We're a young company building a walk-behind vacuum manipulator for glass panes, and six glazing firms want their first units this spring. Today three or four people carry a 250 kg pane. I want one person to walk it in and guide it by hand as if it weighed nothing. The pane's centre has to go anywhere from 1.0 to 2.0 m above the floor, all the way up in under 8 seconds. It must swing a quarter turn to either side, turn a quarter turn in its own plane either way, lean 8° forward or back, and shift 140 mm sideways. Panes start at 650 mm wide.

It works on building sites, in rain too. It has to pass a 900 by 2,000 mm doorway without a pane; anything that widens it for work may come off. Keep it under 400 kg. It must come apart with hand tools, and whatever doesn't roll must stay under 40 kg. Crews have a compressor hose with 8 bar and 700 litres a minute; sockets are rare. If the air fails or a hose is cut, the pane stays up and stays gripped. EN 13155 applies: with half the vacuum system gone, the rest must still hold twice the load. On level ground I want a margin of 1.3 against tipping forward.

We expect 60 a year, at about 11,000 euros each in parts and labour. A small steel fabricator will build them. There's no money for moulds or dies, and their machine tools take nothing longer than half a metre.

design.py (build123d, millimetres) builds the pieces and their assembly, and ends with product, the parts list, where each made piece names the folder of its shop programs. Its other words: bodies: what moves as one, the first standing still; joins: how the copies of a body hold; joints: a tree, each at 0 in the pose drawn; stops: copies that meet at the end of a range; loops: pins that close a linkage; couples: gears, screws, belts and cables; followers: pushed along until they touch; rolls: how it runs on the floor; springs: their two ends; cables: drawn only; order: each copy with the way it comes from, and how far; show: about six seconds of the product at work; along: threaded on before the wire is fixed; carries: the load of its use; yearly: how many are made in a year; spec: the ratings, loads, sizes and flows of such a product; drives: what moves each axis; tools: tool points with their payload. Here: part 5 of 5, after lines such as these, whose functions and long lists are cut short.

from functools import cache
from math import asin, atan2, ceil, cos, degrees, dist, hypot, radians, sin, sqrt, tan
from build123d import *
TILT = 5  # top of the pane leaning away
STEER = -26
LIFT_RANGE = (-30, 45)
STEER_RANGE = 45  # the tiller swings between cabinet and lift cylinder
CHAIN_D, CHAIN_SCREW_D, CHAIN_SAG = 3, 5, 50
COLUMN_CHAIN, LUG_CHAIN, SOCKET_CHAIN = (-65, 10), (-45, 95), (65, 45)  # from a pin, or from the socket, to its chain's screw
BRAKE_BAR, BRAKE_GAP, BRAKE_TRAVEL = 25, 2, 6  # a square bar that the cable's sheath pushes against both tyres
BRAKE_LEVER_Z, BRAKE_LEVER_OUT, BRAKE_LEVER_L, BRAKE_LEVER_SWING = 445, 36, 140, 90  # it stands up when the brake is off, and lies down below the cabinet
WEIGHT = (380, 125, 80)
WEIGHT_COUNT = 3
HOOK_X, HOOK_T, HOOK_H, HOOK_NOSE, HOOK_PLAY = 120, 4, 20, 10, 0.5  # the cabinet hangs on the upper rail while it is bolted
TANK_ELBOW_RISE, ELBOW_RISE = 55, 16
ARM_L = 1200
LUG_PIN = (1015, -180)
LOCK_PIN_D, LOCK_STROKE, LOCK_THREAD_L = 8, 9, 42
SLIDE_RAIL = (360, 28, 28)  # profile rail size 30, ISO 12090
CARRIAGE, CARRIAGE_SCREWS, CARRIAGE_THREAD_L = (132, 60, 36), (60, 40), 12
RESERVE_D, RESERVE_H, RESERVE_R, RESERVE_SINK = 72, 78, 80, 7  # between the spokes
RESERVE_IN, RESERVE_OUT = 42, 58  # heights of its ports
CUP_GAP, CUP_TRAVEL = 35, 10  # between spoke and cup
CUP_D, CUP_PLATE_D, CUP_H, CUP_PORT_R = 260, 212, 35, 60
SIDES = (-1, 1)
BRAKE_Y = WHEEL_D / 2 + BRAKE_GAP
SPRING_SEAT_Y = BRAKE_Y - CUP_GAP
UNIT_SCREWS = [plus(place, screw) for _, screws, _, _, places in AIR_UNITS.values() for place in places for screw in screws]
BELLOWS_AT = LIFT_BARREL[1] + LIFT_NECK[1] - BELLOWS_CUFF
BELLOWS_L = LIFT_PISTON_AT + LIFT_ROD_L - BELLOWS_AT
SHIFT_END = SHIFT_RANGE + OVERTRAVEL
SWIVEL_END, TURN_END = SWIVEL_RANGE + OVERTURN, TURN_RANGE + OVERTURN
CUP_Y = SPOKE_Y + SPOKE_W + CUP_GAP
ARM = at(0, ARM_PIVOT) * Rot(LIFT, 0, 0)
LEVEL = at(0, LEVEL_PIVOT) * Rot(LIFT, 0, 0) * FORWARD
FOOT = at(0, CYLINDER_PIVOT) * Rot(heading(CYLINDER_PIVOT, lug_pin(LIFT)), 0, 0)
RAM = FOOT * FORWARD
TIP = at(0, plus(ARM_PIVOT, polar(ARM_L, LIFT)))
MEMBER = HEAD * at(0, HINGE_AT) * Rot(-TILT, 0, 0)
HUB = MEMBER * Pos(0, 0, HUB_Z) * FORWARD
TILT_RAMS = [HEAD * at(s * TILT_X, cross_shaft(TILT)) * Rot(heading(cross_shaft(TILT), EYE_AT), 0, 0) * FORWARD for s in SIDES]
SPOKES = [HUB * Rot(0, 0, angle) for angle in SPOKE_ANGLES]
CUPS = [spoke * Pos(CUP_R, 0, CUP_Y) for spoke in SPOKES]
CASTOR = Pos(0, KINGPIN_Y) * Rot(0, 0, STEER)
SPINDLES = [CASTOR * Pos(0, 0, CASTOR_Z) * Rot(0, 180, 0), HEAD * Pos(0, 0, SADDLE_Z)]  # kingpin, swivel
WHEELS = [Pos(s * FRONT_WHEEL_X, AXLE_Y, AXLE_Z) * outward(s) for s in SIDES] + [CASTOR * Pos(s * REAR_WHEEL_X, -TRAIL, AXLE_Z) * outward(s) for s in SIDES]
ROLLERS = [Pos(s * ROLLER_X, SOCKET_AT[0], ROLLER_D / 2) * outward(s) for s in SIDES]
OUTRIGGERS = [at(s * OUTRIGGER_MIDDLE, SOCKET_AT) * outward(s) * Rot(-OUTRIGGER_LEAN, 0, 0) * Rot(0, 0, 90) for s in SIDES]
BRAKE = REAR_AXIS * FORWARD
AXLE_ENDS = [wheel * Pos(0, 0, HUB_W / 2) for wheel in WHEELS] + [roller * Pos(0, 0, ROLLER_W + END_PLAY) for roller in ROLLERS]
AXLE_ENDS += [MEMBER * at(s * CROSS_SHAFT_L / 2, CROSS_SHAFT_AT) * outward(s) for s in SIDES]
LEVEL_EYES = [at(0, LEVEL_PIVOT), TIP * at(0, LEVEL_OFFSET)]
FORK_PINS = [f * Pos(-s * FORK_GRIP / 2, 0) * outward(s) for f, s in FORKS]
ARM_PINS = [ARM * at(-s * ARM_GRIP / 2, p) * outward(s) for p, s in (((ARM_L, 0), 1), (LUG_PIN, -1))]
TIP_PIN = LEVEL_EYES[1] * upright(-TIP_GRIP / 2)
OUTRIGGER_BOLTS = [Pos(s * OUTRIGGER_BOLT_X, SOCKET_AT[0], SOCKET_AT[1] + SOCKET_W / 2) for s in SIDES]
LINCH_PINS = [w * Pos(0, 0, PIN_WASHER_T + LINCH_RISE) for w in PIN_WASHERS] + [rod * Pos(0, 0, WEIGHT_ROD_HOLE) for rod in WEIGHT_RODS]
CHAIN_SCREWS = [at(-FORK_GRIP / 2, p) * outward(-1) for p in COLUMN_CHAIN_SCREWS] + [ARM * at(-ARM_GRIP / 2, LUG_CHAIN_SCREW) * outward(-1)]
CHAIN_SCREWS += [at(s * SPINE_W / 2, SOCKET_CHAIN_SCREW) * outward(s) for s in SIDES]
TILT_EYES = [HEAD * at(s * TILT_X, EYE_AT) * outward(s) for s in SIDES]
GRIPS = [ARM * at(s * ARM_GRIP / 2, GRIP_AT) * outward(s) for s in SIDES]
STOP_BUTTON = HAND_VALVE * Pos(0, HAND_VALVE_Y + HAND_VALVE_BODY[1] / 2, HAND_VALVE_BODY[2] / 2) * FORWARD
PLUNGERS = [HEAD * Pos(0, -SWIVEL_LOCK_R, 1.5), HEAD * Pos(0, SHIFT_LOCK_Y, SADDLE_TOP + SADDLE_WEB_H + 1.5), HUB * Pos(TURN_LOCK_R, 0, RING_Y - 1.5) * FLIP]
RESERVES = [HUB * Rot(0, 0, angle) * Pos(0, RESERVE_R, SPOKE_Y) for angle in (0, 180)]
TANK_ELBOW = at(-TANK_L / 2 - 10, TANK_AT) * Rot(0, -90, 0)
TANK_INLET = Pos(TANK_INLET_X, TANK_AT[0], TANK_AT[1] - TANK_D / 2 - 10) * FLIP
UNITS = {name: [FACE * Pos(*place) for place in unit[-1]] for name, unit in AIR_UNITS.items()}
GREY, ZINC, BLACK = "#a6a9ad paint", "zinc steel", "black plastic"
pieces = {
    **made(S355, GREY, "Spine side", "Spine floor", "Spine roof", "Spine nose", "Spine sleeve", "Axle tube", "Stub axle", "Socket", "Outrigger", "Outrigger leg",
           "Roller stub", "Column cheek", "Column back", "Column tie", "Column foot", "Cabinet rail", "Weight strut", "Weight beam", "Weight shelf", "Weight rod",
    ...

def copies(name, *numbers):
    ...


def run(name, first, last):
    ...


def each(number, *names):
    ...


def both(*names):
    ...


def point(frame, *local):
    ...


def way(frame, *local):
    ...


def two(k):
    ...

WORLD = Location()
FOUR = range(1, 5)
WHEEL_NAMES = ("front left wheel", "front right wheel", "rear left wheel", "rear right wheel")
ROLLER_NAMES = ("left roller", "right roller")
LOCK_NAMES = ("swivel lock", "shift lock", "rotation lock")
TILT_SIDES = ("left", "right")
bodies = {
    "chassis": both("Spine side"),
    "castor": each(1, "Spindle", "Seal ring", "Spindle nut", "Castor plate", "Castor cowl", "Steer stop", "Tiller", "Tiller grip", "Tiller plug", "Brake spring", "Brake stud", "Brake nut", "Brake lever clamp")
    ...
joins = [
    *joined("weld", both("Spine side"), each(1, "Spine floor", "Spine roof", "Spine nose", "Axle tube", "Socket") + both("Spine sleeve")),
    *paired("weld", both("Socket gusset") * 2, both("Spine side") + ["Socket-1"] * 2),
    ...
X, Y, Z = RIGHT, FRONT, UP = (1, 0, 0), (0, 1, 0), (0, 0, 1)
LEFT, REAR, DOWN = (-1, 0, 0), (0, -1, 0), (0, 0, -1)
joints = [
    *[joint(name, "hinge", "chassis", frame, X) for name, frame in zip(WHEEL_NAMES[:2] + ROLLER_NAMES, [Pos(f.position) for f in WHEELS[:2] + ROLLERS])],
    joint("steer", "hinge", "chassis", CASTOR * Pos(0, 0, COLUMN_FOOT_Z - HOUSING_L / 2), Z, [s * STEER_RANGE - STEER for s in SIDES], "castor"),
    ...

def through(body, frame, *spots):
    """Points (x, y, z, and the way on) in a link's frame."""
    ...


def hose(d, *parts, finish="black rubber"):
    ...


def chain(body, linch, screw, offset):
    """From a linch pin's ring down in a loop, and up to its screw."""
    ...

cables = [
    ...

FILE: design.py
    # Chains on the linch pins and on the outriggers' bolts
    *[chain("chassis", linch, k, COLUMN_CHAIN) for k, linch in zip(FOUR, (1, 2, 4, 6))], chain("arm", 8, 5, LUG_CHAIN),
    *[hose(CHAIN_D, through("chassis", bolt, (-11 * s, 0, 2.5, -s, 0, 0), (-50 * s, 25, 2.5, -s, 1, 0)), through("chassis", screw, (-s * CHAIN_SCREW_D, 0, 2, s, 0, -0.1)), finish=ZINC)
      for s, bolt, screw in zip(SIDES, OUTRIGGER_BOLTS, CHAIN_SCREWS[5:])],
]

# ---------------------------------------------------------------- Order of assembly
def put(names, side=None, travel=0, frame=WORLD):
    names = [names] if isinstance(names, str) else names
    return {"put": names, **({"from": way(frame, *side), "travel": travel} if side else {})}


def group(name, *steps):
    return {"group": name, "steps": list(steps)}


def bushes(first, frame):
    return [put(f"Bush-{first}", LEFT, 40, frame), put(f"Bush-{first + 1}", RIGHT, 40, frame)]


def linched(number):
    return put(each(number, "Linch pin", "Linch ring"), FRONT, 50, LINCH_PINS[number - 1])


def pinned(pin, number, frame):
    return [put(f"Pin key-{number}", DOWN, 20, frame), put(pin, DOWN, 150, frame), *[put(name, UP, 30, frame) for name in each(number, "Pin shim", "Pin washer")], linched(number)]


def capped(number):
    return [put(f"{name}-{number}", UP, 40, AXLE_ENDS[number - 1]) for name in ("Axle washer", "Axle bolt")]


def bearings_in(k):
    frame = SPINDLES[k - 1]
    return [step for n, side in zip(two(k), (UP, DOWN)) for step in (put(each(n, "Bearing cone", "Bearing cup"), side, 35, frame), put(f"Shaft seal-{n}", side, 15, frame))]


def plunger_in(k):
    return [group(f"plunger {k}", put(each(k, "Plunger", "Plunger knob")), put(f"Plunger nut-{k}", DOWN, 60, PLUNGERS[k - 1]))]


def wheel_on(k):
    frame, (inner, outer) = WHEELS[k - 1], two(k)
    return [group(f"wheel {k}", put(each(k, "Wheel", "Tyre")), put(each(inner, "Wheel bearing inner", "Wheel bearing outer"), DOWN, 25, frame),
                  put(f"Wheel spacer-{k}", UP, 60, frame), put(each(outer, "Wheel bearing inner", "Wheel bearing outer"), UP, 25, frame)),
            put(f"@wheel {k}", UP, 70, frame), *capped(k)]

UNIT_COPIES = [f"{name}-{k + 1}" for name, places in UNITS.items() for k in range(len(places))]
order = [
    # The welded frames
    group("spine", put("Spine side-1"), put("Spine floor-1", RIGHT, 90), put("Spine roof-1", RIGHT, 90), put("Spine nose-1", RIGHT, 90), put("Spine side-2", RIGHT, 20),
          put(both("Spine sleeve"), RIGHT, 110), put("Socket-1", RIGHT, 220), put("Axle tube-1", RIGHT, 310), put("Stub axle-1", LEFT, 50), put("Stub axle-2", RIGHT, 50),
          put(both("Socket gusset"), DOWN, 60)),
    *[group(f"leg {k}", put(f"Outrigger leg-{k}"), put(f"Jack nut-{k}", UP, 20), put(f"Roller stub-{k}", UP, 60, f), put(f"Roller-{k}", UP, 50, f), *capped(4 + k))
      for k, f in zip(FOUR, ROLLERS)],
    *[group(f"jack {k}", put(f"Jack guide-{k}"), put(f"Outrigger-{k}", DOWN, 30, f), put(f"Jack cap-{k}", UP, 20), put(f"Jack spring-{k}", UP, 20), put(f"Jack screw-{k}", UP, 70),
            put(f"Jack collar-{k}", DOWN, 100)) for k, f in zip(FOUR, ROLLERS)],  # a long socket sets the collar through the open guide
    *[group(f"outrigger {k}", put(f"@jack {k}"), put(f"@leg {k}", DOWN, 70)) for k in (1, 2)],
    group("castor", put("Castor plate-1"), put(both("Castor lug"), DOWN, 30), put(both("Castor web"), DOWN, 50), put("Rear stub-1", LEFT, 20, CASTOR), put("Rear stub-2", RIGHT, 20, CASTOR),
          put("Castor cowl-1", UP, 20), put("Steer stop-1", LEFT, 20, CASTOR), put("Tiller-1", RIGHT, 120, CASTOR), put("Spindle-1", UP, 130), put(run("Flange screw", 1, 4), DOWN, 80),
          put("Brake bar-1", RIGHT, 190, CASTOR), put("Brake spring-1", DOWN, 50), put(each(1, "Brake ferrule", "Brake stud"), UP, 110, BRAKE), put("Brake nut-1", DOWN, 20, BRAKE),
          put(each(1, "Brake lever clamp", "Brake lever"), UP, 330), put("Tiller grip-1", UP, 130), put("Tiller plug-1", LEFT, 20, CASTOR)),
    group("kingpin housing", put("Bearing housing-1"), put("Kingpin flange-1", UP, 30), *bearings_in(1), put("Grease nipple-1", RIGHT, 20)),
    group("column", put("Column foot-1"), put("Column cheek-1", LEFT, 40), put(["Column back-1"] + run("Column tie", 1, 3), RIGHT, 110),
          put("Column cheek-2", RIGHT, 40), put("Column handle-1", LEFT, 30), put("Column handle-2", RIGHT, 30), put(both("Cabinet rail"), REAR, 80), put(run("Rail sleeve", 1, 4), REAR, 70),
          put("Weight stay-1", REAR, 30), put("Weight strut-1", REAR, 70), put("Weight beam-1", REAR, 60), put("Weight shelf-1", UP, 30), put(both("Weight rod"), UP, 120),
          put("@kingpin housing", DOWN, 30), put(run("Kingpin screw", 1, 4), DOWN, 30),
          put("@castor", DOWN, 170), *[{"put": [name], "path": [[0, 0, 40], [0, 150, 0]]} for name in each(1, "Seal ring", "Spindle nut")]),
    group("arm", put("Arm tube-1"), put("Long boss-1", RIGHT, 100), put("Arm cap-1", REAR, 20, ARM), put("Arm cap-2", FRONT, 20, ARM), put("Arm side-1", LEFT, 20),
          put("Arm side-2", RIGHT, 20), *bushes(1, ARM)),
    *[group(f"grip {k}", put(f"Grip foot-{k}"), put(f"Grip tube-{k}", UP, 20, f)) for k, f in zip(FOUR, GRIPS)],
    group("cylinder foot", put("Foot plate-1"), put(both("Foot lug"), REAR, 20, FOOT), put("Long boss-2", RIGHT, 100), *bushes(3, FOOT)),
    group("tip bracket", put("Bearing housing-2"), put("Tip cheek-1", REAR, 40), put(both("Neck web"), RIGHT, 90), put("Tip cheek-2", RIGHT, 30), put("Short boss-1", RIGHT, 90),
          *bushes(9, TIP), *bearings_in(2), put("Index disc-1", UP, 80), put(run("Disc screw", 1, 4) + both("Swivel stop"), UP, 30), put("Grease nipple-2", LEFT, 20),
          put(each(1, "Swivel valve", "Swivel plunger"), DOWN, 40)),
    *plunger_in(1), *plunger_in(2), *plunger_in(3),
    group("tilt base", put("Tilt base-1"), put(both("Hinge lug", "Eye lug"), UP, 20), put(each(1, "Slide rail", "Carriage"), DOWN, 60), put(copies("Rail screw", 1, 2, 6, 7), DOWN, 40),
          {**put(run("Rail screw", 3, 5), DOWN, 40), "aside": {"Carriage-1": [(SLIDE_RAIL[0] - CARRIAGE[0]) / 2, 0, 0]}}, put(both("Slide stop"), DOWN, 20), put(both("Slide stop screw"), DOWN, 55)),
    group("saddle", put("Saddle plate-1"), put("Saddle web-1", UP, 20), put("Spindle-2", DOWN, 20), put(run("Saddle screw", 1, 4), UP, 60), put("Swivel stop-3", DOWN, 30),
          put("@tilt base", UP, 70), put(run("Carriage screw", 1, 4), DOWN, 40)),
    group("levelling rod", put("Level tube-1"), put("Long boss-4", DOWN, 30, LEVEL), put("Narrow boss-1", UP, 30, LEVEL), *bushes(7, WORLD), *bushes(11, WORLD)),
    group("tilting member", put("Hub wall-1"), put("Hub-1", UP, 100, HUB), put(each(1, "Lock boss", "Turn stop"), UP, 40, HUB),
          put("Member cheek-1", LEFT, 60), put("Member web-1", RIGHT, 90), put("Member cheek-2", RIGHT, 60),
          put("Long boss-3", RIGHT, 100), put("Cross shaft-1", RIGHT, 200), *bushes(5, MEMBER),
          put(each(1, "Front bearing inner", "Front bearing outer"), UP, 25, HUB), put(each(1, "Rear bearing inner", "Rear bearing outer"), DOWN, 90, HUB)),
    group("cross", put("Cross plate-1"), put(run("Spoke", 1, 4), UP, 20, HUB), put(run("Stem sleeve", 1, 8), UP, 60, HUB), put(run("Hoop quarter", 1, 4), UP, 50, HUB),
          *[put(f"Spoke plug-{k}", RIGHT, 25, f) for k, f in zip(FOUR, SPOKES)], put("Index ring-1", DOWN, 20, HUB), put(run("Ring screw", 1, 4), DOWN, 25, HUB),
          put("Hub shaft-1", UP, 190, HUB), put(run("Shaft screw", 1, 4), UP, 60, HUB), put(both("Vacuum reserve"), UP, 60, HUB), put(both("Reserve screw"), UP, 90, HUB)),
    # Bench work
    group("panel", put("Panel-1"), put(run("Standoff", 1, 4), FRONT, 20), put(UNIT_COPIES, REAR, 20), put(run("Unit screw", 1, len(UNIT_SCREWS)), REAR, 90),
          put("Alarm board-1", REAR, 100), put(run("Board screw", 1, 4), REAR, 100)),
    group("tank", put("Tank-1"), put("Tank elbow-1", LEFT, 20), put("Relief valve-1", RIGHT, 20), put(each(1, "Inlet coupling", "Drain valve"), DOWN, 20)),
    group("cabinet", put("Cabinet-1"), put(both("Lid lug"), REAR, 50), put(run("Panel spacer", 1, 8), REAR, 170), put(both("Cabinet hook"), FRONT, 20),
          {"put": both("Clinch nut"), "path": [[0, 10, 0], [0, 0, 30], [0, -60, 0]]},
          put(copies("Clinch nut", 3, 4), DOWN, 10), put("Grommet-1", DOWN, 10), put("@tank", DOWN, 20), put(run("Tank bolt", 1, 4), DOWN, 22), put(run("Tank nut", 1, 4), UP, 20)),
    group("lift cylinder", put(each(1, "Lift barrel", "Lift rod")), put("Port throttle-1", DOWN, 20, RAM), put("@cylinder foot", DOWN, 40, RAM), put(run("Foot screw", 1, 4), DOWN, 40, RAM),
          put("Blocking valve-1", DOWN, 25, RAM), put(each(1, "Sense fuse", "Lowering valve"), DOWN, 40, RAM), put(each(1, "Release interlock", "Interlock plunger"), DOWN, 70, RAM),
          put("Silencer-1", UP, 20, RAM), put("Bellows-1", UP, 480, RAM), put("Lift locknut-1", UP, 80, RAM), put(each(1, "Lift rod end", "Lift ball"), UP, 70, RAM),
          put("Eye spacer-1", LEFT, 30), put("Eye spacer-2", RIGHT, 30)),
    *[group(f"tilt cylinder {k}", put(each(k, "Tilt barrel", "Tilt rod")), put(f"Tilt locknut-{k}", UP, 40, f), put(each(k, "Tilt rod end", "Tilt ball"), UP, 40, f)) for k, f in zip(FOUR, TILT_RAMS)],
    *[group(f"cup {k}", put(each(k, "Cup plate", "Cup lip")), put(f"Cup filter-{k}", UP, 20, HUB), put(each(k, "Cup stem", "Cup elbow"), DOWN, 30, HUB), put(f"Cup spring-{k}", DOWN, 110, HUB)) for k in FOUR],
    # Chassis
    put("@spine"), *wheel_on(1), *wheel_on(2),
    *[put(f"@outrigger {k}", UP, 130, f) for k, f in zip(FOUR, OUTRIGGERS)], put(both("Outrigger bolt"), UP, 90), put(both("Outrigger nut"), DOWN, 30),
    put("@column", REAR, 320), *pinned("Fork pin-1", 1, FORK_PINS[0]), *pinned("Fork pin-2", 2, FORK_PINS[1]),
    *wheel_on(3), *wheel_on(4), put(run("Chain screw", 1, 4) + ["Chain screw-6"], LEFT, 20), put("Chain screw-7", RIGHT, 20),
    # Cabinet
    {"put": ["@cabinet"], "path": [[0, 0, HOOK_NOSE + 2], [0, -330, 0]]}, put(run("Cabinet bolt", 1, 4), FRONT, 80), put("@panel", REAR, 170), put(run("Panel screw", 1, 4), REAR, 170),
    put(each(1, "Sense coupling", "Pilot coupling", "Load gauge", "Beacon", "Lift coupling", "Head coupling", "Block coupling"), UP, 45),
    put(run("Roof nut", 1, 3) + both("Head coupling nut", "Gauge screw") + ["Sense coupling nut-1"], DOWN, 20), put("Gland-1", LEFT, 20), put("Gland nut-1", RIGHT, 9),
    put("Lid-1", REAR, 45), put(both("Lid screw"), REAR, 20), put(copies("Lid screw", 3, 4), UP, 20),
    # Arm
    put("@arm", FRONT, 200, ARM), *pinned("Fork pin-3", 3, FORK_PINS[2]), put(run("Hose clamp", 1, 3), UP, 20, ARM), put(run("Clamp screw", 1, 3), UP, 40, ARM),
    put("@tip bracket", FRONT, 150), *pinned("Arm pin-1", 7, ARM_PINS[0]),
    put("@levelling rod", UP, 120, ARM), *pinned("Fork pin-6", 6, FORK_PINS[5]), *pinned("Tip pin-1", 9, TIP_PIN),
    put("@lift cylinder", DOWN, 260, Rot(60, 0, 0)), *pinned("Fork pin-4", 4, FORK_PINS[3]), *pinned("Arm pin-2", 8, ARM_PINS[1]), put("Chain screw-5", LEFT, 20),
    put("@grip 1", LEFT, 30), put(run("Grip screw", 1, 4), LEFT, 25), put("@grip 2", RIGHT, 30), put(run("Grip screw", 5, 8), RIGHT, 25),
    put("Hand valve-1", DOWN, 240, ARM), put("Stop button-1", UP, 20, STOP_BUTTON), put(each(1, "Grip plug", "Grip sleeve"), DOWN, 130, ARM),
    # Head
    put("@saddle", UP, 180), put("Seal ring-2", DOWN, 30), put("Spindle nut-2", DOWN, 30),
    put("@plunger 1", UP, 70), put("@plunger 2", UP, 70), put("@tilting member", UP, 100), *pinned("Fork pin-5", 5, FORK_PINS[4]), put("@plunger 3", DOWN, 60, HUB),
    put("Junction-1", UP, 20), put(both("Junction screw"), DOWN, 60),
    put("Ejector-1", UP, 20), put("Ejector-2", UP, 20), put("Ejector cover-1", UP, 20), put(both("Ejector screw"), UP, 120),
    put("@tilt cylinder 1", LEFT, 110), put("@tilt cylinder 2", RIGHT, 110), *capped(7), *capped(8), put(both("Tee plug"), RIGHT, 20),
    put("Eye bolt-1", LEFT, 70), put("Eye bolt-2", RIGHT, 70), put("Eye nut-1", RIGHT, 30), put("Eye nut-2", LEFT, 30),
    put("@cross", UP, 130, HUB), put("Hub nut-1", DOWN, 20, HUB),
    *[put(f"@cup {k}", UP, 90, HUB) for k in FOUR], put(run("Stem washer", 1, 4), DOWN, 30, HUB), put(run("Stem bolt", 1, 4), DOWN, 30, HUB),
    # Counterweights: last on, and first off, for without arm and head they would tip the chassis backwards
    *[step for k in range(WEIGHT_COUNT) for step in (
        group(f"weight {k + 1}", put(f"Weight-{k + 1}"), put(f"Weight handle-{2 * k + 1}", LEFT, 30), put(f"Weight handle-{2 * k + 2}", RIGHT, 30)),
        put(f"@weight {k + 1}", UP, 270 - k * WEIGHT[2]))],
    linched(10), linched(11),
]

PAYLOAD_KG = 250
PAYLOAD_N = round(9.81 * PAYLOAD_KG)
LOCKS_OUT, LOCKS_IN = ({name: v for name in LOCK_NAMES} for v in (LOCK_STROKE, 0))
product = {
    "name": "Pneumatic glass handler",
    "yearly": 60,
    "pieces": pieces,
    "bodies": bodies,
    "joins": joins,
    "joints": joints,
    "loops": [
        {"between": ["levelling rod", "tip"], "at": point(LEVEL_EYES[1]), "axis": X},
        {"between": ["lift rod", "arm"], "at": point(ARM, 0, *LUG_PIN), "axis": X},
        *[{"between": [f"{side} tilt rod", "base"], "at": point(eye), "axis": X} for side, eye in zip(TILT_SIDES, TILT_EYES)],
    ],
    "couples": [{"follows": "brake", "drive": "brake lever", "ratio": BRAKE_TRAVEL / BRAKE_LEVER_SWING, "cable": True}],
    "followers": [
        {"joint": "interlock plunger", "between": ["Interlock plunger-1", "Lift rod-1"], "toward": -1},
        {"joint": "swivel plunger", "between": ["Swivel plunger-1", "Saddle plate-1"], "toward": -1},
    ],
    "stops": [
        *[{"joint": "brake", "at": end, "between": ["Brake bar-1", "Castor lug-1"]} for end in (0, BRAKE_TRAVEL)],
        {"joint": "brake lever", "at": BRAKE_LEVER_SWING, "between": ["Brake lever-1", "Brake lever clamp-1"]},
        *[{"joint": "steer", "at": s * STEER_RANGE - STEER, "between": ["Steer stop-1", f"Kingpin screw-{k}"]} for k, s in zip(FOUR, SIDES)],
        *[{"joint": "swivel", "at": s * SWIVEL_END, "between": ["Swivel stop-3", f"Swivel stop-{k}"]} for k, s in zip(FOUR, SIDES)],
        *[{"joint": "side shift", "at": -s * SHIFT_END, "between": [f"Slide stop-{k}", "Carriage-1"]} for k, s in zip(FOUR, SIDES)],
        *[{"joint": "rotation", "at": -s * TURN_END, "between": [f"Ring screw-{k}", "Turn stop-1"]} for k, s in zip(FOUR, SIDES)],
    ],
    "springs": [
        *[{"copy": f"Cup spring-{k}", "from": ["cross", point(cup, 0, 0, -CUP_GAP)], "to": [f"cup {k}", point(cup)]} for k, cup in zip(FOUR, CUPS)],
        {"copy": "Brake spring-1", "from": ["castor", point(BRAKE, 0, 0, SPRING_SEAT_Y)], "to": ["brake", point(BRAKE, 0, 0, BRAKE_Y)]},
        # The bellows folds between barrel and rod like a spring, but with next to no force
        {"copy": "Bellows-1", "from": ["lift barrel", point(RAM, 0, 0, BELLOWS_AT)], "to": ["lift rod", point(RAM, 0, 0, BELLOWS_AT + BELLOWS_L)]},
    ],
    # Lift: 19.4 kN at the 6.2 bar that its regulator allows, on a lever of 220 with the arm level. Tilt: rated at 7 bar, peak at 8; both cylinders pull 6.6 kN on a lever of 105.
    "drives": [
        {"joint": "lift", "by": ["Lift barrel-1", "Lift rod-1"], "rated": 4270, "peak": 4270, "speed": 12, "brake": True},
        {"joint": "tilt", "by": ["Tilt barrel-1", "Tilt rod-1"], "rated": 690, "peak": 790, "speed": 5, "brake": True},
    ],
    "tools": [{"on": "Hub shaft-1", "at": point(HUB, 0, 0, CUP_Y + CUP_H), "payload_kg": PAYLOAD_KG}],
    "carries": [{"on": run("Cup plate", 1, 4), "newtons": PAYLOAD_N}],
    "rolls": {"along": [0, 1, 0], "wheels": [[name, f"{piece}-{k}"] for piece, names in (("Tyre", WHEEL_NAMES), ("Roller", ROLLER_NAMES)) for k, name in zip(FOUR, names)]},
    "cables": cables,
    "order": order,
    "show": [
        {"move": {"steer": -STEER, "lift": -25, **LOCKS_OUT}, "seconds": 1.1},
        {"move": {"roll": 300, "tilt": 5}, "seconds": 0.9},
        {"move": {"brake lever": BRAKE_LEVER_SWING}, "seconds": 0.3},
        {"move": {"lift": 10, "tilt": -TILT}, "seconds": 1.2},
        {"move": {"swivel": -55, "rotation": 90}, "seconds": 1.2},
        {"move": {"swivel": 0, "side shift": 80, "lift": -10, "brake lever": 0}, "seconds": 1.1},
        {"move": {"side shift": 0, "rotation": 0, "lift": 0, "tilt": 0, "roll": 0, "steer": 0}, "seconds": 1.2},
        {"move": LOCKS_IN, "seconds": 0.3},
    ],
    "spec": {
        "grams": 290000,
        "volts": 12,
        "work": [{"drive": "lift stroke", "by": "fluid", "out": "lift", "travel": LIFT_RANGE[1] - LIFT_RANGE[0], "newtons": PAYLOAD_N * ARM_L, "rated": 19400}],
        "flows": [
            {"of": "air", "bar": 8, "in": point(TANK_INLET, 0, 0, 44), "out": point(TANK_ELBOW, 9, 0, TANK_ELBOW_RISE), "bore": 8},
            {"of": "air", "bar": 0.8, "in": point(RESERVES[0], RESERVE_D / 2 + 6, 0, RESERVE_OUT), "out": point(RESERVES[0], 0, -RESERVE_D / 2 - 6, RESERVE_IN), "bore": 5},  # a vacuum of that depth
        ],
    },
}
